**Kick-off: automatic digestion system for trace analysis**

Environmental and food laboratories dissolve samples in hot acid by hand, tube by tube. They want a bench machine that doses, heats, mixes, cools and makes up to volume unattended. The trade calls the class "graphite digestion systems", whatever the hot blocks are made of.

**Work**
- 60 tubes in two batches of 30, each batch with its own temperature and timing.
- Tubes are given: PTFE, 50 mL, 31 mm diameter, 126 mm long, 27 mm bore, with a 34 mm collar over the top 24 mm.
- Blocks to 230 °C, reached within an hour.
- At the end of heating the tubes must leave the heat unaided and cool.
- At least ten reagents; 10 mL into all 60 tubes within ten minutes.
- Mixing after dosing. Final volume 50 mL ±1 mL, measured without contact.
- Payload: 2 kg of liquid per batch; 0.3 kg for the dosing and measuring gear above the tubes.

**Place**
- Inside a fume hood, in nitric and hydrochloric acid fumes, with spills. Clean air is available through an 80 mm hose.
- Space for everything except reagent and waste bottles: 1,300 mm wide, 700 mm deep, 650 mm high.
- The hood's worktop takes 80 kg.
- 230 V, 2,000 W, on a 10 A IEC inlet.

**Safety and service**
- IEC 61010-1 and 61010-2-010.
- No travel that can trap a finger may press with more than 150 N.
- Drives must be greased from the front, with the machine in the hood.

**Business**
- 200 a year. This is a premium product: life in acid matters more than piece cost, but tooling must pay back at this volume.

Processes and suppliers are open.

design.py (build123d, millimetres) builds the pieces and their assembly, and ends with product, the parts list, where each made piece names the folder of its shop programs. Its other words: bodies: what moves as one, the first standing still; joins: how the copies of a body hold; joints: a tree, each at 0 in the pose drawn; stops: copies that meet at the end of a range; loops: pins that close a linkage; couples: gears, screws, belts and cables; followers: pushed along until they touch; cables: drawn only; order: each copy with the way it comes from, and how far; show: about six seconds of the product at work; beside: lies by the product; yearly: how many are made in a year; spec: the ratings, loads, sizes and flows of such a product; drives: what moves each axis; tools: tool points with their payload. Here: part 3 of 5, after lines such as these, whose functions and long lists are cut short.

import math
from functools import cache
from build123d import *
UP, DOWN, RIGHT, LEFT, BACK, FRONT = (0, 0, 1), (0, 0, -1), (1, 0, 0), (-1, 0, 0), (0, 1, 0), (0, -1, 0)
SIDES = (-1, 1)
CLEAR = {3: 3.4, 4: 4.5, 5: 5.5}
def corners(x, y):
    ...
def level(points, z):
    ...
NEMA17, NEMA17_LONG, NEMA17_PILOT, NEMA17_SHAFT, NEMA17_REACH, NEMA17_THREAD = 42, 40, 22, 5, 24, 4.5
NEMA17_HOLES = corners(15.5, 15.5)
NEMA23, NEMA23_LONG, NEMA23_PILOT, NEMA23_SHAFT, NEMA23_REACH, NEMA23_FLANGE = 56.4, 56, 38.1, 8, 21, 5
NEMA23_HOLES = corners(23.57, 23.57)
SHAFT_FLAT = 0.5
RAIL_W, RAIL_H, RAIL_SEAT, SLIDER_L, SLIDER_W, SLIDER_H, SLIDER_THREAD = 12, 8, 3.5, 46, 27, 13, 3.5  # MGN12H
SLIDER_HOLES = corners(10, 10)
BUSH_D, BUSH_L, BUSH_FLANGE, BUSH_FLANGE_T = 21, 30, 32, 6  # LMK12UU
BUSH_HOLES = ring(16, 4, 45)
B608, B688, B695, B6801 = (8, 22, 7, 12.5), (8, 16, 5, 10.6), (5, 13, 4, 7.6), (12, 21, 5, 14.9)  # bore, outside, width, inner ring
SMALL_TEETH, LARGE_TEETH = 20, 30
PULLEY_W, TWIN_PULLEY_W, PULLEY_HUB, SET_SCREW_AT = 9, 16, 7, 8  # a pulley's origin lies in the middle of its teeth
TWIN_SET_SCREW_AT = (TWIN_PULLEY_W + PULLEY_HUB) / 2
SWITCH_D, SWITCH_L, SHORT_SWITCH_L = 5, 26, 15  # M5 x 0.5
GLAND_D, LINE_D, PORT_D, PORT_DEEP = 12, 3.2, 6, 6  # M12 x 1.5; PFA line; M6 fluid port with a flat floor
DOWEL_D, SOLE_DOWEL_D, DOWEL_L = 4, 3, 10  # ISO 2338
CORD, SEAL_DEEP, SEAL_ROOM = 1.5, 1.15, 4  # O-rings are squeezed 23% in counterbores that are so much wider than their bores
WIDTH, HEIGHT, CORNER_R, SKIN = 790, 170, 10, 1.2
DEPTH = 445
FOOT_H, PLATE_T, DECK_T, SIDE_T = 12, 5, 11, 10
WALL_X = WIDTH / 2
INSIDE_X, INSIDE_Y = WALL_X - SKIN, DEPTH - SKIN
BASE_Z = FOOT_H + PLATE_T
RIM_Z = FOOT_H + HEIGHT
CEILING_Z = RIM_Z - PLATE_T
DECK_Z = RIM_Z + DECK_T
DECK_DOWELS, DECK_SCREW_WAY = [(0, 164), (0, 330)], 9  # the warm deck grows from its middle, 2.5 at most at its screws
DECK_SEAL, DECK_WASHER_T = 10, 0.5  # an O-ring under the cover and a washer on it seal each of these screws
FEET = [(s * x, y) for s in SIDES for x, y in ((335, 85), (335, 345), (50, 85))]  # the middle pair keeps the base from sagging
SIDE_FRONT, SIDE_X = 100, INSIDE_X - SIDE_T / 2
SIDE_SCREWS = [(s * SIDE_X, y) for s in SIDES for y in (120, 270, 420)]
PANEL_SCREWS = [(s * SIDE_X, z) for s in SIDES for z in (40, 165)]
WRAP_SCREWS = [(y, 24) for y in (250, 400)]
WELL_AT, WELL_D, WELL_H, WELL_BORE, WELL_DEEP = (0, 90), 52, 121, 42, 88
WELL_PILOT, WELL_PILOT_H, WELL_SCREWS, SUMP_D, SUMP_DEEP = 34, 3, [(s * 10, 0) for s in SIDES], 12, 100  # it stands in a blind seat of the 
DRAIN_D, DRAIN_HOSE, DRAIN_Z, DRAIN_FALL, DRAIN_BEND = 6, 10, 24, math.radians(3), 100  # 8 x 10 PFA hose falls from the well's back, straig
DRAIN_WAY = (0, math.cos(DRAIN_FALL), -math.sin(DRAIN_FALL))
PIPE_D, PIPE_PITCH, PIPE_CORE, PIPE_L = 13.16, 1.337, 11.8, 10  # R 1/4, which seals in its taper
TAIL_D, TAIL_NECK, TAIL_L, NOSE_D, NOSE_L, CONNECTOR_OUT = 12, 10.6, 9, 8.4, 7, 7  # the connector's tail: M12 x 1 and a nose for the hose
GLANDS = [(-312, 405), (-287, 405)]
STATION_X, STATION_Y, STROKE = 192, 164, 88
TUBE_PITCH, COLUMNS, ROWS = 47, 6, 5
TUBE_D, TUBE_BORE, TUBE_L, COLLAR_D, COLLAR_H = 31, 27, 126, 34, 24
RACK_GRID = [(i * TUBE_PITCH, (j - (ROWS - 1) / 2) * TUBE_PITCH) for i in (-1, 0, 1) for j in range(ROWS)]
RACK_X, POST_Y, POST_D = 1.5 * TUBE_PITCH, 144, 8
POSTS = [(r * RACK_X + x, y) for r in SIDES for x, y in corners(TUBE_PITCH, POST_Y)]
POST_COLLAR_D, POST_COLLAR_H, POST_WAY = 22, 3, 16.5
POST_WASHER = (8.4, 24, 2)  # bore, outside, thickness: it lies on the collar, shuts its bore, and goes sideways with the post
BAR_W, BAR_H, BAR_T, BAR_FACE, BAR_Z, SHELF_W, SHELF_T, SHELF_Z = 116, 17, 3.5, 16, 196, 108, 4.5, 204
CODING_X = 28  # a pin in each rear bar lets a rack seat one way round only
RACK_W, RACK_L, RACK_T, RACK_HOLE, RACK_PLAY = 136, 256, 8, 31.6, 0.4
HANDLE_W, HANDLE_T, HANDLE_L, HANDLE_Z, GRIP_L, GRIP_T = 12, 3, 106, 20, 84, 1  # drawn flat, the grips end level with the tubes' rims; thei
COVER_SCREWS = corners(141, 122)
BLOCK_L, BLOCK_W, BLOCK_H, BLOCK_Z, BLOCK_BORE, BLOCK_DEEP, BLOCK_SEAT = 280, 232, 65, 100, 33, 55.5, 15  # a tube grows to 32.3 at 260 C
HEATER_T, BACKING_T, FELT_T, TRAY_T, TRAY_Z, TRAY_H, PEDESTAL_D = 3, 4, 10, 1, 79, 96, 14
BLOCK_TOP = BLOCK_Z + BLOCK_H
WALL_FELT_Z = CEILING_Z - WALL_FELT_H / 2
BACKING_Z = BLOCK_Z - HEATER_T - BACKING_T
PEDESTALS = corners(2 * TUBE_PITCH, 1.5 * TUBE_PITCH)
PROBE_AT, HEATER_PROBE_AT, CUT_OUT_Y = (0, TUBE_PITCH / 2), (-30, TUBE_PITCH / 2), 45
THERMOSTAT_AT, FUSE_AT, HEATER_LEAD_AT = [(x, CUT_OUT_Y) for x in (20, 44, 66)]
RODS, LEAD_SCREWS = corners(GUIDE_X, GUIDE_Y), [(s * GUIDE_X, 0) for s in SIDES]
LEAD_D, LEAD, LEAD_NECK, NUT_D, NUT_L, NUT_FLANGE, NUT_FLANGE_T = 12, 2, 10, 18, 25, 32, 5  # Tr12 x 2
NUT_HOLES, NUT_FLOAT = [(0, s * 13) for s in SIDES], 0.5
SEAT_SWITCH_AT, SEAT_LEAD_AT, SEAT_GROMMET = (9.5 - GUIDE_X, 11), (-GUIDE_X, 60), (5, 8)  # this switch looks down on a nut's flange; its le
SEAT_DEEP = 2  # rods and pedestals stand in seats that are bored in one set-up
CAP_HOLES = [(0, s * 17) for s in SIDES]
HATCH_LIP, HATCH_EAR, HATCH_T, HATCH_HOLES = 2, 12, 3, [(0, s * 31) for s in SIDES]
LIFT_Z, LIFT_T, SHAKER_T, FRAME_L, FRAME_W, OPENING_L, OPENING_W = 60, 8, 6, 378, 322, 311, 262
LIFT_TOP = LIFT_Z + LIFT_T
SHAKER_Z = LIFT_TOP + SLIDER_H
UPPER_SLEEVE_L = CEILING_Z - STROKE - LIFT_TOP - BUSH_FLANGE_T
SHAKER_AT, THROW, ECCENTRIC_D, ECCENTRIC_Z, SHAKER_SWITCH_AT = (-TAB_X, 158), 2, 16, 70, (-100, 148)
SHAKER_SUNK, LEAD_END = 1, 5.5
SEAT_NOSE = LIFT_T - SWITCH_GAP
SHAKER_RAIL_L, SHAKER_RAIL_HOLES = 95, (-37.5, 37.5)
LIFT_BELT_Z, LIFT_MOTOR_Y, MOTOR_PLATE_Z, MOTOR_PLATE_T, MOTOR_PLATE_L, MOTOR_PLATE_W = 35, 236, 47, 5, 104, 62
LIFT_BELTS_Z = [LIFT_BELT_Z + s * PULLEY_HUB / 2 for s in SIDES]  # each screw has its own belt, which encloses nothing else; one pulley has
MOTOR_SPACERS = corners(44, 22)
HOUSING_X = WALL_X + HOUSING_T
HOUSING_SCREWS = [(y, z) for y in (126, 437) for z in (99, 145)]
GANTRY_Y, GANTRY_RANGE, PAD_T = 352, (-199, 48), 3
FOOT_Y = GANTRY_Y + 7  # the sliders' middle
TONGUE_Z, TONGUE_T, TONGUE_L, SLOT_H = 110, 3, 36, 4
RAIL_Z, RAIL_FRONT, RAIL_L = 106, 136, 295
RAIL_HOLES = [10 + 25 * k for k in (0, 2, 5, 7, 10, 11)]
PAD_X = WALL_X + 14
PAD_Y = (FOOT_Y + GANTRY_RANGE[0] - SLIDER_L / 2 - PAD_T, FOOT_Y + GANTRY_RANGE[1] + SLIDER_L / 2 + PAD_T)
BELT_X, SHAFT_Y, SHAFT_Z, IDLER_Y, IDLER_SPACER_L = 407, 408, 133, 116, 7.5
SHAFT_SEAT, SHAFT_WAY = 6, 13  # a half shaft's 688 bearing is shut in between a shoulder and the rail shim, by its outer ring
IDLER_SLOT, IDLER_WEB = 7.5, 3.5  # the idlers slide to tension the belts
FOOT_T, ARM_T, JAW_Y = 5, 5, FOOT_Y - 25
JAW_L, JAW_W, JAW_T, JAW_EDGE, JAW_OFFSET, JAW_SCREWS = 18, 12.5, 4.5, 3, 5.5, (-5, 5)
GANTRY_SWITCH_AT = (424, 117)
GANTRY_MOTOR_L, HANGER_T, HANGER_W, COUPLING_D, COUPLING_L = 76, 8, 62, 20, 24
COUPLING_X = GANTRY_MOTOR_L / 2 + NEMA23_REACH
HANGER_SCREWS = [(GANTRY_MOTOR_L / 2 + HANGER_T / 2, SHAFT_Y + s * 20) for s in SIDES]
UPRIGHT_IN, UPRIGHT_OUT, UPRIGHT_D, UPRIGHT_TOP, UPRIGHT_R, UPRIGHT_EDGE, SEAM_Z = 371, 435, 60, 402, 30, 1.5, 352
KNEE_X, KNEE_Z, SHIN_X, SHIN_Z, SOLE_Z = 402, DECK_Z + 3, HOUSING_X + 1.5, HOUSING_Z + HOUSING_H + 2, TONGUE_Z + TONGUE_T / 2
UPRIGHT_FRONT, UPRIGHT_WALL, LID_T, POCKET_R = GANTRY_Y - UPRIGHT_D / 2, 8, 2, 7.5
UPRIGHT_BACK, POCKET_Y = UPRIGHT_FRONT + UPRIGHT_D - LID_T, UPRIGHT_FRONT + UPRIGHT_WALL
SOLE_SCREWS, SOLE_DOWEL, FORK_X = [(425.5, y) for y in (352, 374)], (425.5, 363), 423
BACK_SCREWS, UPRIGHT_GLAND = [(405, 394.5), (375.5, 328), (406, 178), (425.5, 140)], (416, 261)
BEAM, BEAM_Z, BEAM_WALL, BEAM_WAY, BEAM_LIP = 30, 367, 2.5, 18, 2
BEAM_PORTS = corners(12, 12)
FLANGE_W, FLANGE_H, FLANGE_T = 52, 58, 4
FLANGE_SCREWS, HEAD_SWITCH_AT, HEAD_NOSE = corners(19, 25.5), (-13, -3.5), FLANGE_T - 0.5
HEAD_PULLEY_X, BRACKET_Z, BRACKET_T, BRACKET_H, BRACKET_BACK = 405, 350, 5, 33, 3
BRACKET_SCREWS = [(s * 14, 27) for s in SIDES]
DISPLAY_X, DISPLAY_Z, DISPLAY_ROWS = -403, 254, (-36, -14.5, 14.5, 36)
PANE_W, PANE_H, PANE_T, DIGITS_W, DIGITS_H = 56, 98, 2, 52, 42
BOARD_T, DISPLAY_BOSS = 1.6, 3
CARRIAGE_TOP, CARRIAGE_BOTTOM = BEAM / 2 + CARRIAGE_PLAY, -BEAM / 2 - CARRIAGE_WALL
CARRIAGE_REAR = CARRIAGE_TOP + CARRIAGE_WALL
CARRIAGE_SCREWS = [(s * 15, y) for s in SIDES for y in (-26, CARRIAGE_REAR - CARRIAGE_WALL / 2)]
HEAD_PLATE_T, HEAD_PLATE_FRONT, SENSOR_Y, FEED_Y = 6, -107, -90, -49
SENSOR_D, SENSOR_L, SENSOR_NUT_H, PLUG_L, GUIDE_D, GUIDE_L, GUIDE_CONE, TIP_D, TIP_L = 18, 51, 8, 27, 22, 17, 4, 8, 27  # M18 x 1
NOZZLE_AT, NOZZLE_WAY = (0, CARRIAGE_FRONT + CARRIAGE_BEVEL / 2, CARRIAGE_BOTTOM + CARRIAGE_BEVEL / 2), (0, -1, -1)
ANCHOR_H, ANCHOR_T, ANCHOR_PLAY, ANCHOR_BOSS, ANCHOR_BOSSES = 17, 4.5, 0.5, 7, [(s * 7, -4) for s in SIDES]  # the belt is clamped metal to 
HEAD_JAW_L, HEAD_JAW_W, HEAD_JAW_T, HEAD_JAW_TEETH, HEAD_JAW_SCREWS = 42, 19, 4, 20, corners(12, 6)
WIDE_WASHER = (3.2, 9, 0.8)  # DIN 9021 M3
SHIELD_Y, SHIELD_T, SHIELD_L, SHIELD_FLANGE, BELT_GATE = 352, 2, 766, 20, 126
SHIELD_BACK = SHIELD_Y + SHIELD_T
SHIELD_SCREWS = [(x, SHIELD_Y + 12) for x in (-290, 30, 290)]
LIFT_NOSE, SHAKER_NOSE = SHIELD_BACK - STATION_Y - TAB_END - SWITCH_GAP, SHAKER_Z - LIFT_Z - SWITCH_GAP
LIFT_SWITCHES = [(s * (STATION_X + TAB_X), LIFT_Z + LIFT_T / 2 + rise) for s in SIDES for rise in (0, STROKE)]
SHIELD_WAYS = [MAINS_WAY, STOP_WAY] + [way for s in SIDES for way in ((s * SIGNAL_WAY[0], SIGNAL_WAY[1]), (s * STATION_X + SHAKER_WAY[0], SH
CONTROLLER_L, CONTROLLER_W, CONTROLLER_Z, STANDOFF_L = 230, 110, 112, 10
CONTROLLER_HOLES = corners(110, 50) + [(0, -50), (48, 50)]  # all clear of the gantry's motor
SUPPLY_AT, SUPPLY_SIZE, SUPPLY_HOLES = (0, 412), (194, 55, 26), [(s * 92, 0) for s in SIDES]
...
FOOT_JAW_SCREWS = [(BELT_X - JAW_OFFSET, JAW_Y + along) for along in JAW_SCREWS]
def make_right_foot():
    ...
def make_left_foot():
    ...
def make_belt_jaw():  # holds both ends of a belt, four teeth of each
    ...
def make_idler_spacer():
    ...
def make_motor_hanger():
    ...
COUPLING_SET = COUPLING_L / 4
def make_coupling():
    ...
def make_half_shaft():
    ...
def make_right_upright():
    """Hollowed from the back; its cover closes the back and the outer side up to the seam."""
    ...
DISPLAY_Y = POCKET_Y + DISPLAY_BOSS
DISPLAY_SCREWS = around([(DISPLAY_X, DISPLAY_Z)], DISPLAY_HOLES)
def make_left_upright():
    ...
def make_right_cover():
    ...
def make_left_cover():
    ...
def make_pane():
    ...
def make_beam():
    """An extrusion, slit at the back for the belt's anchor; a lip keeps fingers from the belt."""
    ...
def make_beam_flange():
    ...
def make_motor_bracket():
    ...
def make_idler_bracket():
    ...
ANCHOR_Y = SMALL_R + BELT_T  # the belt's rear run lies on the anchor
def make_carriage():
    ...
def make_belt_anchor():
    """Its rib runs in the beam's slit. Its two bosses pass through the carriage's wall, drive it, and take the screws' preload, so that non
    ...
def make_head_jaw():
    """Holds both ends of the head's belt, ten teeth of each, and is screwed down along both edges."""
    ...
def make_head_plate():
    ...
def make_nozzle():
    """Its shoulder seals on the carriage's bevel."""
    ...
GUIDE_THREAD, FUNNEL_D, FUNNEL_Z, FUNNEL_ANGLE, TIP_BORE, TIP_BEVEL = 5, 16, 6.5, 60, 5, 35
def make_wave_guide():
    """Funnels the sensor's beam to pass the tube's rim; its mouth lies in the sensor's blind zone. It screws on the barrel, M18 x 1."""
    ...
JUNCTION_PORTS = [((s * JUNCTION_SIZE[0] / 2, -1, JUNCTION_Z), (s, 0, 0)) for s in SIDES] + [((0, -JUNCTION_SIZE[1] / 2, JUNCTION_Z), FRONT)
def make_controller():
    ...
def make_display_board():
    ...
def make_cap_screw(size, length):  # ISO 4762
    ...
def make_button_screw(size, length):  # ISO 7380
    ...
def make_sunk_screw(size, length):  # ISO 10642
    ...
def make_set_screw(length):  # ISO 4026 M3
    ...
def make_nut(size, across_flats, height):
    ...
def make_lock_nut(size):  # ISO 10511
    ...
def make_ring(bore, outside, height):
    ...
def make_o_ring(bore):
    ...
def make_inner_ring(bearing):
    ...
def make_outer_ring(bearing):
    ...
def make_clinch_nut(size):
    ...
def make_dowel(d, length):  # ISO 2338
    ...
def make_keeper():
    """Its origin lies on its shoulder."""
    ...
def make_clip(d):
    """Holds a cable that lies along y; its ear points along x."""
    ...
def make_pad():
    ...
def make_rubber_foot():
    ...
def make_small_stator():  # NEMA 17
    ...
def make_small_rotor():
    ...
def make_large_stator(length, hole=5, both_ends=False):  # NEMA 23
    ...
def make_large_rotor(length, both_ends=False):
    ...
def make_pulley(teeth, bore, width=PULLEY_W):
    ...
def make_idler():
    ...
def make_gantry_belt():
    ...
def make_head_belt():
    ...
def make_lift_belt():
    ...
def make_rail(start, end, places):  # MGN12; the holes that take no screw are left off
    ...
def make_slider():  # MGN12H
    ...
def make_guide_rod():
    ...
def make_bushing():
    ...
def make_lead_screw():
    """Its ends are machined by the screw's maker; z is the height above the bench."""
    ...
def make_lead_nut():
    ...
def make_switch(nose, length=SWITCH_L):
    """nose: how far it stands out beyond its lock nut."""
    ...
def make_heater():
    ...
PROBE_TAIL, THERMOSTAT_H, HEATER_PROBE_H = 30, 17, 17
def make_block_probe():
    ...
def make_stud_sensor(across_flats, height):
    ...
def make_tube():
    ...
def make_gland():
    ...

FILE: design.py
@cache
def make_grommet(bore, hole, panel):
    lip, r = hole / 2 + 1.5, hole / 2
    with BuildPart() as grommet:
        turned((bore / 2, -panel - 1.5), (lip, -panel - 1.5), (lip, -panel), (r, -panel), (r, 0), (lip, 0), (lip, 1.5), (bore / 2, 1.5))
    return grommet.part


@cache
def make_drain_connector():
    """Its origin lies between hexagon and tail; z points into the well."""
    bore, nose, pipe, end = DRAIN_D / 2, NOSE_D / 2, PIPE_D / 2, -TAIL_L - NOSE_L
    with BuildPart() as connector:
        turned((bore, end), (nose - 0.3, end), (nose, end + 2), (nose, -TAIL_L), *stem(TAIL_D, TAIL_NECK, TAIL_L), (pipe, 0), (pipe, CONNECTOR_OUT + PIPE_L), (bore, CONNECTOR_OUT + PIPE_L))
        hexagon(17, 0, CONNECTOR_OUT - 2)
        holes([(0, 0, 0)], DOWN, DRAIN_D, CONNECTOR_OUT)
    return connector.part


DRAIN_NUT_L = TAIL_L + NOSE_L + 2


@cache
def make_drain_nut():
    """Clamps the hose on the connector's nose."""
    with BuildPart() as nut:
        bosses([(0, 0, 0)], DOWN, 16, DRAIN_NUT_L)
        holes([(0, 0, 0)], UP, TAIL_D, TAIL_L + 1)
        holes([(0, 0, 0)], UP, DRAIN_HOSE + 0.2, DRAIN_NUT_L)
    return nut.part


SENSOR_FACE = -SENSOR_NUT_H - GUIDE_THREAD + 1


@cache
def make_level_sensor():
    """Its origin lies at the head plate's underside."""
    with BuildPart() as sensor:
        bosses([(0, 0, SENSOR_FACE)], UP, SENSOR_D, SENSOR_L)
        bosses([(0, 0, SENSOR_FACE + SENSOR_L)], UP, 12, 8)
    return sensor.part


@cache
def make_sensor_plug():
    with BuildPart() as plug:
        turned((6, 0), (8.5, 0), (8.5, PLUG_L - 6), (6, PLUG_L - 4), (6, PLUG_L), (0, PLUG_L), (0, 9), (6, 9))
        slab((-5, 5), (-9, -6.5), (2, PLUG_L - 7))  # flat panel with its button and two lamps
        bosses([(0, -9, 14)], FRONT, 5, 0.6)
        bosses([(s * 2.5, -9, 5.5) for s in SIDES], FRONT, 2, 0.4)
    return plug.part


@cache
def make_case_unit(size, ear_t, ear_room, mounts, hole):
    """An electrical unit with a fixing ledge round each of its screws."""
    with BuildPart() as unit:
        rounded_pad(size[0], size[1], 1, 0, size[2])
        for x, y in mounts:
            slab((x - ear_room, x + ear_room), (y - ear_room, y + ear_room), (ear_t, size[2]), CUT)
        holes(level(mounts, ear_t), UP, hole, ear_t)
    return unit.part


RELAY_SIZE, TERMINALS_SIZE, INLET_DEEP, STOP_DEEP, LINK_DEEP, LINK_OUT, USB_DEEP = (68, 30, 32), (62, 22, 16), 44, 18, 14, 34, 22


@cache
def make_inlet():
    """Fixed from inside; z points out of the panel's inner face."""
    with BuildPart() as inlet:
        rounded_pad(*INLET_SIZE, 1, -INLET_DEEP, INLET_DEEP + 3)
        rounded_pad(50, 20, 3, -4, 4)
        holes(level(INLET_HOLES, 0), UP, 3, 4)
        rounded_pad(24.5, 16.5, 2, -14, 17, [(0, -13.5)], CUT)  # IEC C14
        for x, y in ((-7, -15.5), (7, -15.5), (0, -11.5)):
            slab((x - 1, x + 1), (y - 2, y + 2), (-14, 0))
        rounded_pad(24, 8, 1, 3, 1, [(0, 1)])  # fuse drawer
        rounded_pad(20, 13, 1, 3, 4, [(0, 14.5)])  # rocker
    return inlet.part

@cache
def make_stop_button():
    with BuildPart() as button:
        turned((0, -STOP_DEEP), (STOP_D / 2, -STOP_DEEP), (STOP_D / 2, 0), (14, 0), (14, 8), (9, 8), (9, 14), (19, 14), (19, 21), (14, 25), (0, 26))
    return button.part


@cache
def make_link_connector():
    with BuildPart() as link:
        turned((0, -LINK_DEEP), (LINK_D / 2, -LINK_DEEP), (LINK_D / 2, 0), (9.5, 0), (9.5, 12), (7.5, 12), (7.5, LINK_OUT - 6), (5, LINK_OUT), (0, LINK_OUT))
    return link.part


@cache
def make_usb_socket():
    with BuildPart() as socket:
        turned((0, -USB_DEEP), (LINK_D / 2, -USB_DEEP), (LINK_D / 2, 0), (10, 0), (10, 2), (9, 3), (0, 3))
        slots([(0, 0)], 8.4, 2.6, -3.5, 6.5)  # USB-C
    return socket.part


@cache
def make_fan():
    with BuildPart() as fan:
        rounded_pad(FAN, FAN, 4, 0, FAN_T)
        holes([(0, 0, FAN_T)], UP, FAN - 4, FAN_T)
        bosses([(0, 0, 0)], UP, 32, FAN_T - 2)
        with Locations((0, 0, FAN_T / 2)), PolarLocations(27, 7):
            Box(24, 20, 1.2, rotation=(40, 0, 0))
        holes(level(FAN_HOLES, 0), DOWN, FAN_HOLE, FAN_T)
    return fan.part


@cache
def make_air_spigot():
    bore, r = SPIGOT_BORE / 2, SPIGOT_D / 2
    with BuildPart() as spigot:
        rounded_pad(SPIGOT_FLANGE, SPIGOT_FLANGE, 5, 0, SPIGOT_T)
        holes([(0, 0, 0)], DOWN, SPIGOT_BORE, SPIGOT_T)
        turned((bore, 0), (r, 0), (r, SPIGOT_L - 5), (r + 1, SPIGOT_L - 5), (r, SPIGOT_L), (bore, SPIGOT_L))  # with a bead for the hose
        holes(level(FAN_HOLES, 0), DOWN, CLEAR[4], SPIGOT_T)
    return spigot.part


LUG_T, LUG_L, LOCK_WASHER_T = 0.8, 16, 0.5


@cache
def make_earth_lug():
    with BuildPart() as lug:
        bosses([(0, 0, 0)], UP, 8, LUG_T)
        slab((-2, 2), (0, LUG_L), (0, LUG_T))
        slab((-2, 2), (8, LUG_L), (0, 4))
        holes([(0, 0, LUG_T)], UP, 4.3, LUG_T)
    return lug.part


VALVE_HEAD_H, VALVE_PORT_H, INDEX_AT = BOX_LID_T + BOX_SPIGOT + 1, 7, (NEMA17 / 2 + 4, -10, -24)


@cache
def make_valve_body():
    with BuildPart() as valve:
        rounded_pad(NEMA17, NEMA17, 3, -VALVE_L, VALVE_L)
        bosses([(0, 0, 0)], UP, VALVE_HEAD, VALVE_HEAD_H)
        bosses([INDEX_AT], LEFT, 10, 5)  # its index sensor
        bosses(level(VALVE_PORTS + [(0, 0)], VALVE_HEAD_H), UP, 7, VALVE_PORT_H)
        holes(level(VALVE_PORTS + [(0, 0)], VALVE_HEAD_H + VALVE_PORT_H), UP, LINE_D, VALVE_HEAD_H + VALVE_PORT_H)
        holes([(0, 0, 0)], UP, 28.2, VALVE_L - 10)
        holes(level(VALVE_HOLES, 0), UP, 3, 8)
    return valve.part


@cache
def make_valve_rotor():
    with BuildPart() as rotor:
        bosses([(0, 0, 0)], DOWN, 28, VALVE_L - 10.2)
        slots([(6, 0)], 14, 2, -1.5, 1.5)  # joins the middle port to one of the six
    return rotor.part


LINE_NUT_GAP, LINE_NUT_H = 2, 9


@cache
def make_line_nut():
    """With its ferrule, which seals on the port's flat floor while the head is still clear of the face."""
    with BuildPart() as nut:
        turned((LINE_D / 2, -PORT_DEEP - 2), (2.4, -PORT_DEEP - 2), (2.4, -5), (PORT_D / 2, -5), (PORT_D / 2, LINE_NUT_GAP), (4.5, LINE_NUT_GAP), (4.5, LINE_NUT_H), (LINE_D / 2, LINE_NUT_H))
    return nut.part


@cache
def make_hose():
    with BuildPart() as hose:
        with BuildLine() as way:
            Line((PUMP_RIGHT, HOSE_R), (0, HOSE_R))
            ThreePointArc((0, HOSE_R), (-HOSE_R, 0), (0, -HOSE_R))
            Line((0, -HOSE_R), (PUMP_RIGHT, -HOSE_R))
        with BuildSketch(Plane.YZ.offset(PUMP_RIGHT)), Locations((HOSE_R, 0)):
            Circle(HOSE_D / 2)
            Circle(HOSE_BORE / 2, mode=CUT)
        sweep(path=way.wire())
    return hose.part


UNION_L, ELBOW_L, HOSE_TAIL = 32, 11, 3.8


@cache
def make_hose_union():
    with BuildPart() as union:
        turned((1, -7), (HOSE_TAIL / 2, -7), (HOSE_TAIL / 2, 0), (5, 0), (5, 8), (3.5, 8), (3.5, 11), (5, 11), (5, 19), (3.5, 19), (3.5, 22), (4.5, 22), (4.5, UNION_L), (1, UNION_L))
    return union.part


@cache
def make_hose_elbow():
    middle = OUTLET_AT[0] - PUMP_RIGHT
    with BuildPart() as elbow:
        turned((0, -7), (HOSE_TAIL / 2, -7), (HOSE_TAIL / 2, 0), (5, 0), (5, ELBOW_L), (0, ELBOW_L))
        bosses([(0, 0, middle)], FRONT, 8, ELBOW_L)
        holes([(0, 0, -7)], DOWN, 2, 7 + middle + 1.5)
        holes([(0, -ELBOW_L, middle)], FRONT, 1.8, ELBOW_L)
    return elbow.part


LAMP_DEEP = 14


@cache
def make_lamp():
    with BuildPart() as lamp:
        turned((0, -LAMP_DEEP), (LAMP_D / 2, -LAMP_DEEP), (LAMP_D / 2, 0), (4.5, 0), (4.5, 3), (3, 4), (3, 8), (1.5, 9.5), (0, 9.5))
    return lamp.part


# ================================================================ Where the copies stand
def upright_at(points, z):
    return [Pos(x, y, z) for x, y in points]


def all_facing(points, way, across=None):
    return [facing(p, way, across) for p in points]


def inside(frames, places):
    return [frame * place for frame in frames for place in places]


def both_sides(x, points):
    """On the left, then on the right, looking outward; points are (y, z)."""
    return [facing((s * x, y, z), (s, 0, 0), BACK) for s in SIDES for y, z in points]


def set_screws(hubs, shaft, length, heights=(SET_SCREW_AT,)):
    """On the flat of a shaft, which looks along the hub's x."""
    return inside(hubs, [facing((shaft / 2 - SHAFT_FLAT + length, 0, z), RIGHT) for z in heights])


HERE = Location()
STATIONS = [Pos(s * STATION_X, STATION_Y, 0) for s in SIDES]
LIFTS = [station * Pos(0, 0, rise) for station, rise in zip(STATIONS, (0, STROKE))]
RACKS = inside(LIFTS, [Pos(r * RACK_X, 0, SHELF_Z) for r in SIDES])
HEAD = Pos(0, GANTRY_Y, BEAM_Z)
HEAD_JAW = HEAD * facing((0, ANCHOR_Y, 0), FRONT)
BOX = Pos(*BOX_AT, 0) * Rot(0, 0, BOX_TURN)
PUMP = BOX * facing((PUMP_AT[0], -BOX_W / 2, PUMP_AT[1]), FRONT)
FLANGES = [facing((s * UPRIGHT_IN, GANTRY_Y, BEAM_Z), (s, 0, 0), (0, s, 0)) for s in SIDES]
BRACKETS = [Pos(s * HEAD_PULLEY_X, GANTRY_Y, BRACKET_Z) for s in SIDES]
SHAKER_MOTORS = inside(LIFTS, [facing((*SHAKER_AT, LIFT_Z), UP, BACK)])
LIFT_MOTORS = inside(STATIONS, [facing((0, LIFT_MOTOR_Y, MOTOR_PLATE_Z + MOTOR_PLATE_T), DOWN)])
GANTRY_MOTOR = facing((GANTRY_MOTOR_L / 2, SHAFT_Y, SHAFT_Z), RIGHT)
MOTOR_PULLEYS = inside(STATIONS, [Pos(0, LIFT_MOTOR_Y, LIFT_BELT_Z)])
SCREW_PULLEYS = inside(STATIONS, [facing((*at, z), way) for at, z, way in zip(LEAD_SCREWS, LIFT_BELTS_Z, (UP, DOWN))])
GANTRY_PULLEYS = [facing((s * BELT_X, SHAFT_Y, SHAFT_Z), (-s, 0, 0)) for s in SIDES]
HEAD_PULLEY = facing((-HEAD_PULLEY_X, GANTRY_Y, BEAM_Z), DOWN)
IDLERS = both_sides(BELT_X, [(IDLER_Y, SHAFT_Z)]) + [Pos(HEAD_PULLEY_X, GANTRY_Y, BEAM_Z)]
COUPLINGS = both_sides(COUPLING_X - COUPLING_L / 2, [(SHAFT_Y, SHAFT_Z)])
ECCENTRICS = inside(LIFTS, [Pos(SHAKER_AT[0], SHAKER_AT[1] + THROW, ECCENTRIC_Z)])
HANDLES = inside(RACKS, [Pos(0, s * POST_Y, RACK_T + HANDLE_Z) for s in SIDES])
SELECTORS = inside([BOX], upright_at(VALVES, BOX_RIM - BOX_SPIGOT))
JUNCTION = BOX * Pos(*JUNCTION_AT, BOX_TOP)
CONTROLLER = facing((0, SHIELD_Y + STANDOFF_L, CONTROLLER_Z), BACK, LEFT)
DISPLAY = facing((DISPLAY_X, DISPLAY_Y + BOARD_T, DISPLAY_Z), FRONT)
PUMP_BOARD = BOX * facing((PUMP_BOARD_AT[0], BOX_W / 2 - STANDOFF_L, PUMP_BOARD_AT[1]), FRONT)
WELL = Pos(*WELL_AT, DECK_Z)
DRAIN = WELL * facing(on_drain(WELL_D / 2 + CONNECTOR_OUT), -Vector(DRAIN_WAY))
STOP = facing((WALL_X, *STOP_AT), RIGHT)
SENSOR = HEAD * Pos(0, SENSOR_Y, CARRIAGE_TOP)
UPRIGHT_GLAND_AT = facing((-UPRIGHT_GLAND[0], UPRIGHT_BACK + LID_T, UPRIGHT_GLAND[1]), BACK)
on_panel = lambda points, y=DEPTH: all_facing([(x, y, z) for x, z in points], BACK)
LINKS = on_panel([LINK_AT]) + inside([BOX], on_panel([BOX_LINK_AT], BOX_W / 2))
USB = on_panel([USB_AT])[0]
LAMP_PLACES = inside([BOX], all_facing([(x, -BOX_W / 2, z) for x, z in LAMPS], FRONT))
EARTHS = [Pos(*EARTH_AT, BASE_Z), facing((PANEL_EARTH_AT[0], INSIDE_Y, PANEL_EARTH_AT[1]), FRONT, LEFT)]
behind = lambda places, t: inside(places, [facing((0, 0, -t), DOWN)])

AT = {
    # Cabinet
    "Foot": upright_at(FEET, FOOT_H) + inside([BOX], upright_at(BOX_FEET, FOOT_H)),
    "Base screw": all_facing(level(SIDE_SCREWS + in_stations(around(LEAD_SCREWS, CAP_HOLES)), FOOT_H), DOWN),
    "Hatch": upright_at(in_stations(LEAD_SCREWS), FOOT_H),
    "Hatch screw": all_facing(level(in_stations(around(LEAD_SCREWS, HATCH_HOLES)), FOOT_H - HATCH_T), DOWN),
    "Wrap screw": both_sides(WALL_X, WRAP_SCREWS),
    "Rail shim": all_facing([(-WALL_X, 0, 0), (INSIDE_X, 0, 0)], RIGHT),
    "Pillar screw": all_facing(level(in_stations(RODS + PEDESTALS), FOOT_H), DOWN),
    "Shield foot screw": all_facing(level(SHIELD_SCREWS, FOOT_H), DOWN),
    "Shield top screw": upright_at(SHIELD_SCREWS, RIM_Z),
    "Shield nut": upright_at(SHIELD_SCREWS, BASE_Z + SHIELD_T) + all_facing(level(SHIELD_SCREWS, CEILING_Z - SHIELD_T), DOWN),
    "Rod top screw": upright_at(in_stations(RODS), RIM_Z),
    "Top plate screw": upright_at(SIDE_SCREWS, RIM_Z),
    "Hanger screw": upright_at(HANGER_SCREWS, RIM_Z),
    "Panel screw": on_panel(PANEL_SCREWS + around([INLET_AT], INLET_HOLES)),
    "Block cover": inside(STATIONS, [Pos(0, 0, LEDGE_Z)]),
    "Deck seal": upright_at(in_stations(COVER_SCREWS), LEDGE_Z - SEAL_DEEP / 2),
    "Deck washer": upright_at(in_stations(COVER_SCREWS), DECK_Z),
    "Deck screw": upright_at(in_stations(COVER_SCREWS), DECK_Z + DECK_WASHER_T),
    "Well screw": all_facing(level(around([WELL_AT], WELL_SCREWS), RIM_Z), DOWN),
    "Post collar": upright_at(in_stations(POSTS), DECK_Z),
    "Post washer": upright_at(in_stations(POSTS), DECK_Z + POST_COLLAR_H),
    "Deck gland": upright_at(GLANDS, DECK_Z),
    "Deck dowel": upright_at(DECK_DOWELS, CEILING_Z),
    "Hose clip": [Pos(x, y, DECK_Z) for x, y, _ in HOSE_CLIPS],
    "Hose clip screw": upright_at(clip_screws(HOSE_CLIPS, HOSE_CLIP_D), DECK_Z + CLIP_T),
    # Heated blocks
    "Pedestal": upright_at(in_stations(PEDESTALS), BASE_Z - SEAT_DEEP),
    "Tray": inside(STATIONS, [Pos(0, 0, TRAY_Z)]),
    "Floor felt": inside(STATIONS, [Pos(0, 0, TRAY_Z + TRAY_T)]),
    "Long felt": inside(STATIONS, [facing((0, s * BLOCK_W / 2, WALL_FELT_Z), (0, s, 0)) for s in SIDES]),
    "Short felt": inside(STATIONS, both_sides(BLOCK_L / 2, [(0, WALL_FELT_Z)])),
    "Top felt": inside(STATIONS, [Pos(0, 0, BLOCK_TOP)]),
    "Ceramic spacer": upright_at(in_stations(PEDESTALS), TRAY_Z + TRAY_T),
    "Backing plate": inside(STATIONS, [Pos(0, 0, BACKING_Z)]),
    "Heater": inside(STATIONS, [Pos(0, 0, BLOCK_Z - HEATER_T)]),
    "Block": inside(STATIONS, [Pos(0, 0, BLOCK_Z)]),
    "Wave washer": upright_at(in_stations(PEDESTALS), BLOCK_Z + BLOCK_SEAT),
    "Block screw": upright_at(in_stations(PEDESTALS), BLOCK_Z + BLOCK_SEAT + 0.5),
    "Block probe": upright_at(in_stations([PROBE_AT]), BLOCK_Z),
    "Heater probe": upright_at(in_stations([HEATER_PROBE_AT]), BACKING_Z),
    "Thermostat": upright_at(in_stations([THERMOSTAT_AT]), BACKING_Z),
    "Thermal fuse": upright_at(in_stations([FUSE_AT]), BACKING_Z),
    # Lifts
    "Guide rod": upright_at(in_stations(RODS), BASE_Z - SEAT_DEEP),
    "Lower sleeve": upright_at(in_stations(RODS), BASE_Z),
    "Upper sleeve": upright_at(in_stations(RODS), CEILING_Z - UPPER_SLEEVE_L),
    "Lift frame": inside(LIFTS, [Pos(0, 0, LIFT_Z)]),
    "Bushing": inside(LIFTS, upright_at(RODS, LIFT_TOP)),
    "Bushing screw": inside(LIFTS, upright_at(around(RODS, BUSH_HOLES), LIFT_TOP + BUSH_FLANGE_T)),
    "Lead screw": upright_at(in_stations(LEAD_SCREWS), 0),
    "Lead nut": inside(LIFTS, all_facing(level(LEAD_SCREWS, LIFT_Z), DOWN)),
    "Nut keeper": inside(LIFTS, upright_at(around(LEAD_SCREWS, NUT_HOLES), LIFT_Z)),
    "Bearing cap": upright_at(in_stations(LEAD_SCREWS), BASE_Z),
    "Fixed bearing inner": upright_at(in_stations(LEAD_SCREWS), BASE_Z),
    "Fixed bearing outer": upright_at(in_stations(LEAD_SCREWS), BASE_Z),
    "Shim": upright_at(in_stations(LEAD_SCREWS), BASE_Z - 1),
    "Lock nut": all_facing(level(in_stations(LEAD_SCREWS), BASE_Z - 1), DOWN),
    "Floating bearing inner": upright_at(in_stations(LEAD_SCREWS), CEILING_Z) + both_sides(INSIDE_X - SHAFT_SEAT, [(SHAFT_Y, SHAFT_Z)]),
    "Floating bearing outer": upright_at(in_stations(LEAD_SCREWS), CEILING_Z) + both_sides(INSIDE_X - SHAFT_SEAT, [(SHAFT_Y, SHAFT_Z)]),
    "Screw pulley": SCREW_PULLEYS,
    "Lift pulley": MOTOR_PULLEYS,
    "Pulley set screw": (set_screws(SCREW_PULLEYS, LEAD_NECK, 4) + set_screws(MOTOR_PULLEYS, NEMA23_SHAFT, 4, [TWIN_SET_SCREW_AT]) + set_screws(GANTRY_PULLEYS, NEMA23_SHAFT, 4)
                         + set_screws([HEAD_PULLEY], NEMA17_SHAFT, 4)),
    "Lift belt": inside(STATIONS, [Pos(0, LIFT_MOTOR_Y, z) * Rot(0, 0, math.degrees(math.atan2(x, LIFT_MOTOR_Y))) for (x, _), z in zip(LEAD_SCREWS, LIFT_BELTS_Z)]),
    "Lift stator": LIFT_MOTORS,
    "Lift rotor": LIFT_MOTORS,
    "Lift motor screw": inside(LIFT_MOTORS, all_facing(level(NEMA23_HOLES, -NEMA23_FLANGE), DOWN)),
    "Motor plate": inside(STATIONS, [Pos(0, LIFT_MOTOR_Y, MOTOR_PLATE_Z)]),
    "Motor spacer": upright_at(in_stations(around([(0, LIFT_MOTOR_Y)], MOTOR_SPACERS)), BASE_Z),
    "Spacer screw": upright_at(in_stations(around([(0, LIFT_MOTOR_Y)], MOTOR_SPACERS)), MOTOR_PLATE_Z + MOTOR_PLATE_T),
    # Shakers
    "Shaker rail": inside(LIFTS, upright_at(SHAKER_RAILS, LIFT_TOP)),
    "Shaker slider": inside(LIFTS, upright_at(SHAKER_RAILS, LIFT_TOP)),
    "Shaker rail screw": inside(LIFTS, upright_at(SHAKER_RAIL_SCREWS, LIFT_TOP + RAIL_SEAT)),
    "Small stator": SHAKER_MOTORS + BRACKETS[:1],
    "Small rotor": SHAKER_MOTORS + BRACKETS[:1],
    "Shaker motor screw": inside(SHAKER_MOTORS, upright_at(NEMA17_HOLES, LIFT_T)),
    "Eccentric": ECCENTRICS,
    "Hub set screw": set_screws(SHAKER_MOTORS, NEMA17_SHAFT, 6, [ECCENTRIC_Z - LIFT_Z + ECCENTRIC_SET]) + set_screws(COUPLINGS, NEMA23_SHAFT, 6, [COUPLING_SET, COUPLING_L - COUPLING_SET]),
    "Yoke bearing inner": inside(ECCENTRICS, [Pos(0, 0, ECCENTRIC_HUB)]),
    "Yoke bearing outer": inside(ECCENTRICS, [Pos(0, 0, ECCENTRIC_HUB)]),
    "Shaker frame": inside(LIFTS, [Pos(0, 0, SHAKER_Z)]),
    "Shaker frame screw": inside(LIFTS, upright_at(around(SHAKER_RAILS, SLIDER_HOLES), SHAKER_Z + SHAKER_T - SHAKER_SUNK)),
    "Post": inside(LIFTS, upright_at(POSTS, SHAKER_Z + SHAKER_T)),
    "Post foot screw": inside(LIFTS, all_facing(level(POSTS, SHAKER_Z), DOWN)),
    "Post top screw": inside(LIFTS, upright_at(POSTS, SHELF_Z)),
    "Rack bar": inside(RACKS, [Pos(0, -POST_Y, 0), Pos(0, POST_Y, 0) * Rot(0, 0, 180)]),
    "Coding pin": inside(RACKS, [Pos(-CODING_X, POST_Y, -SHELF_T)]),
    "Rack": RACKS,
    "Handle": HANDLES,
    "Handle spacer": inside(RACKS, upright_at(corners(TUBE_PITCH, POST_Y), RACK_T)),
    "Grip": inside(HANDLES, [Pos(0, 0, HANDLE_T / 2)]),
    "Handle screw": inside(HANDLES, [Pos(s * TUBE_PITCH, 0, HANDLE_T) for s in SIDES]),
    "Tube": inside(RACKS, upright_at(RACK_GRID, RACK_T + COLLAR_H - TUBE_L)),
    "Lift switch": on_panel(LIFT_SWITCHES, SHIELD_BACK),
    "Shaker switch": inside(LIFTS, [facing((*SHAKER_SWITCH_AT, LIFT_Z), DOWN)]),
    "Seat switch": inside(LIFTS, upright_at([SEAT_SWITCH_AT], LIFT_TOP)),
    "Seat grommet": inside(LIFTS, upright_at([SEAT_LEAD_AT], LIFT_TOP)),
    "Gantry switch": [facing((SIDE_T - INSIDE_X, *GANTRY_SWITCH_AT), RIGHT)],
    "Head switch": [FLANGES[0] * Pos(*HEAD_SWITCH_AT, FLANGE_T)],
    # Gantry
    "Hanger motor screw": inside([GANTRY_MOTOR], all_facing(level(NEMA23_HOLES, -NEMA23_FLANGE), DOWN)),
    "Coupling": COUPLINGS,
    "Half shaft": both_sides(COUPLING_X + 0.5, [(SHAFT_Y, SHAFT_Z)]),
    "Gantry pulley": GANTRY_PULLEYS,
    "Gantry belt": [facing((s * BELT_X, 0, SHAFT_Z), RIGHT) for s in SIDES],
    "Gantry rail": both_sides(WALL_X, [(RAIL_FRONT, RAIL_Z)]),
    "Gantry slider": both_sides(WALL_X, [(FOOT_Y, RAIL_Z)]),
    "Gantry rail screw": both_sides(WALL_X + RAIL_SEAT, RAIL_SCREWS),
    "Foot screw": both_sides(FOOT_X + FOOT_T, FOOT_SCREWS),
    "Belt jaw": [facing((s * (BELT_X - JAW_OFFSET), JAW_Y, ARM_Z), UP, (0, -s, 0)) for s in SIDES],
    "Foot jaw screw": all_facing([(s * x, y, ARM_Z - ARM_T) for s in SIDES for x, y in FOOT_JAW_SCREWS], DOWN),
    "Idler": IDLERS,
    "Idler race": inside(IDLERS, [Pos(0, 0, -PULLEY_W / 2)]),
    "Idler spacer": inside(IDLERS, [Pos(0, 0, -PULLEY_W / 2 - IDLER_SPACER_L)]),
    "Idler screw": inside(IDLERS, [Pos(0, 0, PULLEY_W / 2)]),
    "Idler nut": behind(both_sides(INSIDE_X, [(IDLER_Y, SHAFT_Z)]), IDLER_WEB),
    "End pad": [facing((s * PAD_X, y, RAIL_Z), way) for s in SIDES for y, way in zip(PAD_Y, (FRONT, BACK))],
    "Housing screw": both_sides(HOUSING_X, HOUSING_SCREWS),
    "Sole screw": all_facing([(s * x, y, SOLE_Z - TONGUE_T) for s in SIDES for x, y in SOLE_SCREWS], DOWN),
    "Sole dowel": upright_at([(s * SOLE_DOWEL[0], SOLE_DOWEL[1]) for s in SIDES], SOLE_Z - TONGUE_T),
    "Cover screw": on_panel([(s * x, z) for s in SIDES for x, z in BACK_SCREWS], UPRIGHT_BACK + LID_T),
    "Beam flange": FLANGES,
    "Beam screw": inside(FLANGES, upright_at(BEAM_PORTS, FLANGE_T)),
    "Flange screw": inside(FLANGES, all_facing(level(FLANGE_SCREWS, 0), DOWN)),
    "Bracket screw": inside(BRACKETS, on_panel(BRACKET_SCREWS, POCKET_Y - GANTRY_Y + BRACKET_BACK)),
    "Head motor screw": inside(BRACKETS[:1], upright_at(NEMA17_HOLES, BRACKET_T)),
    # Head
    "Head jaw screw": inside([HEAD_JAW], upright_at(HEAD_JAW_SCREWS, HEAD_JAW_T)),
    "Anchor washer": inside([HEAD], on_panel(ANCHOR_BOSSES, CARRIAGE_REAR)),
    "Anchor screw": inside([HEAD], on_panel(ANCHOR_BOSSES, CARRIAGE_REAR + WIDE_WASHER[2])),
    "Head plate screw": inside([HEAD], upright_at(CARRIAGE_SCREWS, CARRIAGE_TOP + HEAD_PLATE_T)),
    "Sensor nut": inside([SENSOR], [Pos(0, 0, HEAD_PLATE_T), Pos(0, 0, -SENSOR_NUT_H)]),
    # Electrics
    "Standoff": on_panel(CONTROLLER_POSTS, SHIELD_Y) + inside([PUMP_BOARD], upright_at(PUMP_BOARD_HOLES, -STANDOFF_L)),
    "Board screw": (inside([CONTROLLER], upright_at(CONTROLLER_HOLES, BOARD_T)) + inside([PUMP_BOARD], upright_at(PUMP_BOARD_HOLES, BOARD_T))
                    + on_panel(DISPLAY_SCREWS, DISPLAY_Y + BOARD_T)),
    "Shield grommet": on_panel(SHIELD_WAYS, SHIELD_BACK),
    "Supply screw": upright_at(around([SUPPLY_AT], SUPPLY_HOLES), BASE_Z + 3),
    "Solid-state relay": upright_at(SSRS, BASE_Z),
    "Relay screw": upright_at(around(SSRS, SSR_HOLES), BASE_Z + 5),
    "Stop relay": on_panel(RELAYS, SHIELD_BACK),
    "Shield unit screw": on_panel(SHIELD_UNIT_SCREWS, SHIELD_BACK + 3),
    "Shield unit nut": behind(on_panel(SHIELD_UNIT_SCREWS, SHIELD_BACK), SHIELD_T),
    "Cable clip": [Pos(x, y, BASE_Z) * Rot(0, 0, turn) for x, y, turn in CLIPS],
    "Cable clip screw": upright_at(clip_screws(CLIPS, SHEATH_D), BASE_Z + CLIP_T),
    "Earth lug": EARTHS,
    "Earth lock washer": inside(EARTHS, [Pos(0, 0, LUG_T)]),
    "Fan screw": on_panel(around([FAN_AT], FAN_HOLES), DEPTH + SPIGOT_T),
    "Fan nut": behind(on_panel(around([FAN_AT], FAN_HOLES)), SKIN + FAN_T),
    "Link connector": LINKS,
    "Link nut": behind(LINKS + [USB], SKIN),
    # Reagent box
    "Foot nut": inside([BOX], upright_at(BOX_FEET, FOOT_H + SKIN)),
    "Case nut": (inside([BOX], [facing((s * (BOX_L / 2 - SKIN), y, z), (-s, 0, 0)) for s in SIDES for y, z in EAR_SCREWS])
                 + behind(inside([PUMP], upright_at(PUMP_PLATE_HOLES, 0)), SKIN)),
    "Arch ear": [BOX * Rot(0, 0, turn) * Pos(BOX_L / 2, 0, BOX_TOP) for turn in (180, 0)],
    "Ear screw": inside([BOX], both_sides(BOX_L / 2 + EAR_T, EAR_SCREWS)),
    "Arch screw": inside([BOX], all_facing(level(ARCH_SCREWS, BOX_TOP), DOWN)),
    "Lid screw": inside([BOX], upright_at(LID_SCREWS, BOX_TOP + EAR_T)),
    "Selector body": SELECTORS,
    "Selector rotor": SELECTORS,
    "Selector seal": inside(SELECTORS, [Pos(0, 0, SEAL_DEEP / 2)]),
    "Screw seal": inside(SELECTORS, upright_at(VALVE_HOLES, SEAL_DEEP / 2)),

    "Selector screw": inside([BOX], upright_at(around(VALVES, VALVE_HOLES), BOX_TOP)),
    "Junction screw": inside([JUNCTION], upright_at(JUNCTION_HOLES, JUNCTION_SIZE[2])),
    "Line nut": inside([JUNCTION], [facing(at, way) for at, way in JUNCTION_PORTS]) + [HEAD * Pos(0, FEED_Y, CARRIAGE_TOP)],
    "Lamp": LAMP_PLACES,
    "Lamp nut": behind(LAMP_PLACES, SKIN),
    "Line grommet": inside([BOX], on_panel([BOX_LINE_AT], BOX_W / 2)),
    "Pump plate screw": inside([PUMP], upright_at(PUMP_PLATE_HOLES, PUMP_PLATE_T - 3)),
    "Pump motor screw": inside([PUMP], upright_at(NEMA23_HOLES, PUMP_Z - 5)),
    "Pump head screw": inside([PUMP], upright_at(PUMP_SCREWS, PUMP_Z + PUMP_T - 3)),
    "Roller pin": inside([PUMP], upright_at(ROLLERS, ROTOR_DISC_Z)),
    "Roller": inside([PUMP], upright_at(ROLLERS, ROTOR_DISC_Z + ROTOR_DISC_T + 0.3)),
}


if __name__ == "__main__":
    assembly = Compound(children=[
        HERE * make_base(),  # Base-1
        HERE * make_top_plate(),  # Top plate-1
        HERE * make_wrap(),  # Wrap-1
        *[at * make_button_screw(4, 10) for at in AT["Wrap screw"]],  # Wrap screw
        *[at * make_rail_shim() for at in AT["Rail shim"]],  # Rail shim
        HERE * make_rear_panel(),  # Rear panel-1
        HERE * make_heat_shield(),  # Heat shield-1
        HERE * make_deck(),  # Deck-1
        WELL * make_well(),  # Well-1
        WELL * Pos(0, 0, -SEAL_DEEP / 2) * make_o_ring(WELL_PILOT),  # Well seal-1
        *[at * make_sunk_screw(4, 20) for at in AT["Well screw"]],  # Well screw
        DRAIN * make_drain_connector(),  # Drain connector-1
        DRAIN * Pos(0, 0, -0.5) * make_drain_nut(),  # Drain nut-1
        *[at * make_clip(HOSE_CLIP_D) for at in AT["Hose clip"]],  # Hose clip
        *[at * make_button_screw(4, 6) for at in AT["Hose clip screw"]],  # Hose clip screw
        *[at * make_dowel(DOWEL_D, DOWEL_L) for at in AT["Deck dowel"]],  # Deck dowel
        *[at * make_rubber_foot() for at in AT["Foot"]],  # Foot
        Pos(-SIDE_X, 0, 0) * make_left_side_plate(),  # Left side plate-1
        Pos(SIDE_X, 0, 0) * make_right_side_plate(),  # Right side plate-1
        *[at * make_button_screw(4, 12) for at in AT["Base screw"]],  # Base screw
        *[at * make_hatch() for at in AT["Hatch"]],  # Hatch
        *[at * make_button_screw(4, 8) for at in AT["Hatch screw"]],  # Hatch screw
        *[at * make_button_screw(5, 12) for at in AT["Pillar screw"]],  # Pillar screw
        *[at * make_button_screw(4, 10) for at in AT["Shield foot screw"]],  # Shield foot screw
        *[at * make_sunk_screw(4, 10) for at in AT["Shield top screw"]],  # Shield top screw
        *[at * make_clinch_nut(4) for at in AT["Shield nut"]],  # Shield nut
        *[at * make_sunk_screw(5, 12) for at in AT["Rod top screw"]],  # Rod top screw
        *[at * make_sunk_screw(3, 12) for at in AT["Top plate screw"]],  # Top plate screw
        *[at * make_sunk_screw(4, 12) for at in AT["Hanger screw"]],  # Hanger screw
        *[at * make_button_screw(3, 6) for at in AT["Panel screw"]],  # Panel screw
        *[at * make_block_cover() for at in AT["Block cover"]],  # Block cover
        *[at * make_o_ring(DECK_SEAL) for at in AT["Deck seal"]],  # Deck seal
        *[at * make_ring(4.1, 9, DECK_WASHER_T) for at in AT["Deck washer"]],  # Deck washer
        *[at * make_button_screw(4, 16) for at in AT["Deck screw"]],  # Deck screw
        *[at * make_post_collar() for at in AT["Post collar"]],  # Post collar
        *[at * make_ring(*POST_WASHER) for at in AT["Post washer"]],  # Post washer
        *[at * make_gland() for at in AT["Deck gland"]],  # Deck gland
        *[at * make_pedestal() for at in AT["Pedestal"]],  # Pedestal
        *[at * make_tray() for at in AT["Tray"]],  # Tray
        *[at * make_floor_felt() for at in AT["Floor felt"]],  # Floor felt
        *[at * make_long_felt() for at in AT["Long felt"]],  # Long felt
        *[at * make_short_felt() for at in AT["Short felt"]],  # Short felt
        *[at * make_top_felt() for at in AT["Top felt"]],  # Top felt
        *[at * make_ring(5.5, PEDESTAL_D, BACKING_Z - TRAY_Z - TRAY_T) for at in AT["Ceramic spacer"]],  # Ceramic spacer
        *[at * make_backing_plate() for at in AT["Backing plate"]],  # Backing plate
        *[at * make_heater() for at in AT["Heater"]],  # Heater
        *[at * make_block() for at in AT["Block"]],  # Block
        *[at * make_ring(5.3, 10, 0.5) for at in AT["Wave washer"]],  # Wave washer
        *[at * make_cap_screw(5, 45) for at in AT["Block screw"]],  # Block screw
        *[at * make_block_probe() for at in AT["Block probe"]],  # Block probe
        *[at * make_stud_sensor(8, HEATER_PROBE_H) for at in AT["Heater probe"]],  # Heater probe
        *[at * make_stud_sensor(16, THERMOSTAT_H) for at in AT["Thermostat"]],  # Thermostat
        *[at * make_stud_sensor(14, THERMOSTAT_H) for at in AT["Thermal fuse"]],  # Thermal fuse
        *[at * make_guide_rod() for at in AT["Guide rod"]],  # Guide rod
        *[at * make_lower_sleeve() for at in AT["Lower sleeve"]],  # Lower sleeve
        *[at * make_upper_sleeve() for at in AT["Upper sleeve"]],  # Upper sleeve
        *[at * make_lift_frame() for at in AT["Lift frame"]],  # Lift frame
        *[at * make_bushing() for at in AT["Bushing"]],  # Bushing
        *[at * make_button_screw(4, 12) for at in AT["Bushing screw"]],  # Bushing screw
        *[at * make_lead_screw() for at in AT["Lead screw"]],  # Lead screw
        *[at * make_lead_nut() for at in AT["Lead nut"]],  # Lead nut
        *[at * make_keeper() for at in AT["Nut keeper"]],  # Nut keeper
        *[at * make_bearing_cap() for at in AT["Bearing cap"]],  # Bearing cap
        *[at * make_inner_ring(B608) for at in AT["Fixed bearing inner"]],  # Fixed bearing inner
        *[at * make_outer_ring(B608) for at in AT["Fixed bearing outer"]],  # Fixed bearing outer
        *[at * make_ring(8, 12, 1) for at in AT["Shim"]],  # Shim
        *[at * make_lock_nut(8) for at in AT["Lock nut"]],  # Lock nut
        *[at * make_inner_ring(B688) for at in AT["Floating bearing inner"]],  # Floating bearing inner
        *[at * make_outer_ring(B688) for at in AT["Floating bearing outer"]],  # Floating bearing outer
        *[at * make_pulley(LARGE_TEETH, LEAD_NECK) for at in AT["Screw pulley"]],  # Screw pulley
        *[at * make_pulley(LARGE_TEETH, NEMA23_SHAFT, TWIN_PULLEY_W) for at in AT["Lift pulley"]],  # Lift pulley
        *[at * make_set_screw(4) for at in AT["Pulley set screw"]],  # Pulley set screw
        *[at * make_lift_belt() for at in AT["Lift belt"]],  # Lift belt
        *[at * make_large_stator(NEMA23_LONG) for at in AT["Lift stator"]],  # Lift stator
        *[at * make_large_rotor(NEMA23_LONG) for at in AT["Lift rotor"]],  # Lift rotor
        *[at * make_cap_screw(4, 10) for at in AT["Lift motor screw"]],  # Lift motor screw
        *[at * make_motor_plate() for at in AT["Motor plate"]],  # Motor plate
        *[at * make_motor_spacer() for at in AT["Motor spacer"]],  # Motor spacer
        *[at * make_cap_screw(4, 40) for at in AT["Spacer screw"]],  # Spacer screw
        *[at * make_rail(-SHAKER_RAIL_L / 2, SHAKER_RAIL_L / 2, SHAKER_RAIL_HOLES) for at in AT["Shaker rail"]],  # Shaker rail
        *[at * make_slider() for at in AT["Shaker slider"]],  # Shaker slider
        *[at * make_cap_screw(3, 10) for at in AT["Shaker rail screw"]],  # Shaker rail screw
        *[at * make_small_stator() for at in AT["Small stator"]],  # Small stator
        *[at * make_small_rotor() for at in AT["Small rotor"]],  # Small rotor
        *[at * make_cap_screw(3, 12) for at in AT["Shaker motor screw"]],  # Shaker motor screw
        *[at * make_eccentric() for at in AT["Eccentric"]],  # Eccentric
        *[at * make_set_screw(6) for at in AT["Hub set screw"]],  # Hub set screw
        *[at * make_inner_ring(B6801) for at in AT["Yoke bearing inner"]],  # Yoke bearing inner
        *[at * make_outer_ring(B6801) for at in AT["Yoke bearing outer"]],  # Yoke bearing outer
        *[at * make_shaker_frame() for at in AT["Shaker frame"]],  # Shaker frame
        *[at * make_button_screw(3, 8) for at in AT["Shaker frame screw"]],  # Shaker frame screw
        *[at * make_post() for at in AT["Post"]],  # Post
        *[at * make_sunk_screw(4, 12) for at in AT["Post foot screw"]],  # Post foot screw
        *[at * make_sunk_screw(4, 12) for at in AT["Post top screw"]],  # Post top screw
        *[at * make_rack_bar() for at in AT["Rack bar"]],  # Rack bar
        *[at * make_dowel(DOWEL_D, DOWEL_L) for at in AT["Coding pin"]],  # Coding pin
        *[at * make_rack() for at in AT["Rack"]],  # Rack
        *[at * make_handle() for at in AT["Handle"]],  # Handle
        *[at * make_handle_spacer() for at in AT["Handle spacer"]],  # Handle spacer
        *[at * make_grip() for at in AT["Grip"]],  # Grip
        *[at * make_sunk_screw(4, 30) for at in AT["Handle screw"]],  # Handle screw
        *[at * make_tube() for at in AT["Tube"]],  # Tube
        *[at * make_switch(LIFT_NOSE) for at in AT["Lift switch"]],  # Lift switch
        *[at * make_switch(SHAKER_NOSE) for at in AT["Shaker switch"]],  # Shaker switch
        *[at * make_switch(SEAT_NOSE, SHORT_SWITCH_L) for at in AT["Seat switch"]],  # Seat switch
        *[at * make_grommet(*SEAT_GROMMET, LIFT_T) for at in AT["Seat grommet"]],  # Seat grommet
        *[at * make_switch(SIDE_T) for at in AT["Gantry switch"]],  # Gantry switch
        *[at * make_switch(HEAD_NOSE) for at in AT["Head switch"]],  # Head switch
        GANTRY_MOTOR * make_large_stator(GANTRY_MOTOR_L, both_ends=True),  # Gantry stator-1
        GANTRY_MOTOR * make_large_rotor(GANTRY_MOTOR_L, both_ends=True),  # Gantry rotor-1
        GANTRY_MOTOR * make_motor_hanger(),  # Motor hanger-1
        *[at * make_cap_screw(4, 12) for at in AT["Hanger motor screw"]],  # Hanger motor screw
        *[at * make_coupling() for at in AT["Coupling"]],  # Coupling
        *[at * make_half_shaft() for at in AT["Half shaft"]],  # Half shaft
        *[at * make_pulley(SMALL_TEETH, NEMA23_SHAFT) for at in AT["Gantry pulley"]],  # Gantry pulley
        *[at * make_gantry_belt() for at in AT["Gantry belt"]],  # Gantry belt
        *[at * make_rail(0, RAIL_L, tuple(RAIL_HOLES)) for at in AT["Gantry rail"]],  # Gantry rail
        *[at * make_slider() for at in AT["Gantry slider"]],  # Gantry slider
        *[at * make_cap_screw(3, 10) for at in AT["Gantry rail screw"]],  # Gantry rail screw
        HERE * make_left_foot(),  # Left gantry foot-1
        HERE * make_right_foot(),  # Right gantry foot-1
        *[at * make_sunk_screw(3, 8) for at in AT["Foot screw"]],  # Foot screw
        *[at * make_belt_jaw() for at in AT["Belt jaw"]],  # Belt jaw
        *[at * make_sunk_screw(3, 10) for at in AT["Foot jaw screw"]],  # Foot jaw screw
        *[at * make_idler() for at in AT["Idler"]],  # Idler
        *[at * make_ring(4, 8, PULLEY_W) for at in AT["Idler race"]],  # Idler race
        *[at * make_idler_spacer() for at in AT["Idler spacer"]],  # Idler spacer
        *[at * make_button_screw(4, 25) for at in AT["Idler screw"]],  # Idler screw
        *[at * make_nut(4, 7, 3.2) for at in AT["Idler nut"]],  # Idler nut
        *[at * make_pad() for at in AT["End pad"]],  # End pad
        HERE * make_left_housing(),  # Left housing-1
        HERE * make_right_housing(),  # Right housing-1
        *[at * make_sunk_screw(3, 30) for at in AT["Housing screw"]],  # Housing screw
        HERE * make_left_upright(),  # Left upright-1
        HERE * make_right_upright(),  # Right upright-1
        HERE * make_left_cover(),  # Left cover-1
        HERE * make_right_cover(),  # Right cover-1
        *[at * make_cap_screw(4, 12) for at in AT["Sole screw"]],  # Sole screw
        *[at * make_dowel(SOLE_DOWEL_D, DOWEL_L) for at in AT["Sole dowel"]],  # Sole dowel
        *[at * make_button_screw(3, 8) for at in AT["Cover screw"]],  # Cover screw
        facing((DISPLAY_X, UPRIGHT_FRONT + PANE_T, DISPLAY_Z), FRONT) * make_pane(),  # Display pane-1
        DISPLAY * make_display_board(),  # Display board-1
        UPRIGHT_GLAND_AT * make_gland(),  # Upright gland-1
        behind([UPRIGHT_GLAND_AT], LID_T)[0] * make_nut(GLAND_D, 15, 4),  # Gland nut-1
        HEAD * make_beam(),  # Beam-1
        *[at * make_beam_flange() for at in AT["Beam flange"]],  # Beam flange
        *[at * make_sunk_screw(3, 12) for at in AT["Beam screw"]],  # Beam screw
        *[at * make_button_screw(3, 8) for at in AT["Flange screw"]],  # Flange screw
        BRACKETS[0] * make_motor_bracket(),  # Motor bracket-1
        BRACKETS[1] * make_idler_bracket(),  # Idler bracket-1
        *[at * make_cap_screw(3, 6) for at in AT["Bracket screw"]],  # Bracket screw
        *[at * make_cap_screw(3, 8) for at in AT["Head motor screw"]],  # Head motor screw
        HEAD_PULLEY * make_pulley(SMALL_TEETH, NEMA17_SHAFT),  # Head pulley-1
        HEAD * make_head_belt(),  # Head belt-1
        HEAD * make_carriage(),  # Carriage-1
        HEAD * Pos(0, 0, CARRIAGE_TOP) * make_head_plate(),  # Head plate-1
        HEAD * make_belt_anchor(),  # Belt anchor-1
        HEAD_JAW * make_head_jaw(),  # Head jaw-1
        *[at * make_button_screw(3, 8) for at in AT["Head jaw screw"]],  # Head jaw screw
        *[at * make_ring(*WIDE_WASHER) for at in AT["Anchor washer"]],  # Anchor washer
        *[at * make_button_screw(3, 8) for at in AT["Anchor screw"]],  # Anchor screw
        *[at * make_sunk_screw(3, 16) for at in AT["Head plate screw"]],  # Head plate screw
        HEAD * facing(NOZZLE_AT, NOZZLE_WAY) * make_nozzle(),  # Nozzle-1
        SENSOR * make_level_sensor(),  # Level sensor-1
        *[at * make_nut(SENSOR_D, 22, SENSOR_NUT_H) for at in AT["Sensor nut"]],  # Sensor nut
        SENSOR * Pos(0, 0, SENSOR_FACE + SENSOR_L) * make_sensor_plug(),  # Sensor plug-1
        SENSOR * Pos(0, 0, -SENSOR_NUT_H) * make_wave_guide(),  # Wave guide-1
        CONTROLLER * make_controller(),  # Controller board-1
        *[at * make_ring(3, 4.2, STANDOFF_L) for at in AT["Standoff"]],  # Standoff
        *[at * make_cap_screw(3, 6) for at in AT["Board screw"]],  # Board screw
        Pos(*SUPPLY_AT, BASE_Z) * make_case_unit(SUPPLY_SIZE, 3, 6, tuple(SUPPLY_HOLES), 3.5),  # Power supply-1
        *[at * make_cap_screw(3, 8) for at in AT["Supply screw"]],  # Supply screw
        *[at * make_case_unit(SSR_SIZE, 5, 6, tuple(SSR_HOLES), 4.5) for at in AT["Solid-state relay"]],  # Solid-state relay
        *[at * make_cap_screw(4, 10) for at in AT["Relay screw"]],  # Relay screw
        *[at * make_case_unit(RELAY_SIZE, 3, 5, tuple(RELAY_HOLES), 3.5) for at in AT["Stop relay"]],  # Stop relay
        on_panel([TERMINALS_AT], SHIELD_BACK)[0] * make_case_unit(TERMINALS_SIZE, 3, 5, tuple(TERMINAL_HOLES), 3.5),  # Terminal block-1
        *[at * make_cap_screw(3, 8) for at in AT["Shield unit screw"]],  # Shield unit screw
        *[at * make_clinch_nut(3) for at in AT["Shield unit nut"]],  # Shield unit nut
        *[at * make_earth_lug() for at in AT["Earth lug"]],  # Earth lug
        *[at * make_ring(4.3, 7.6, LOCK_WASHER_T) for at in AT["Earth lock washer"]],  # Earth lock washer
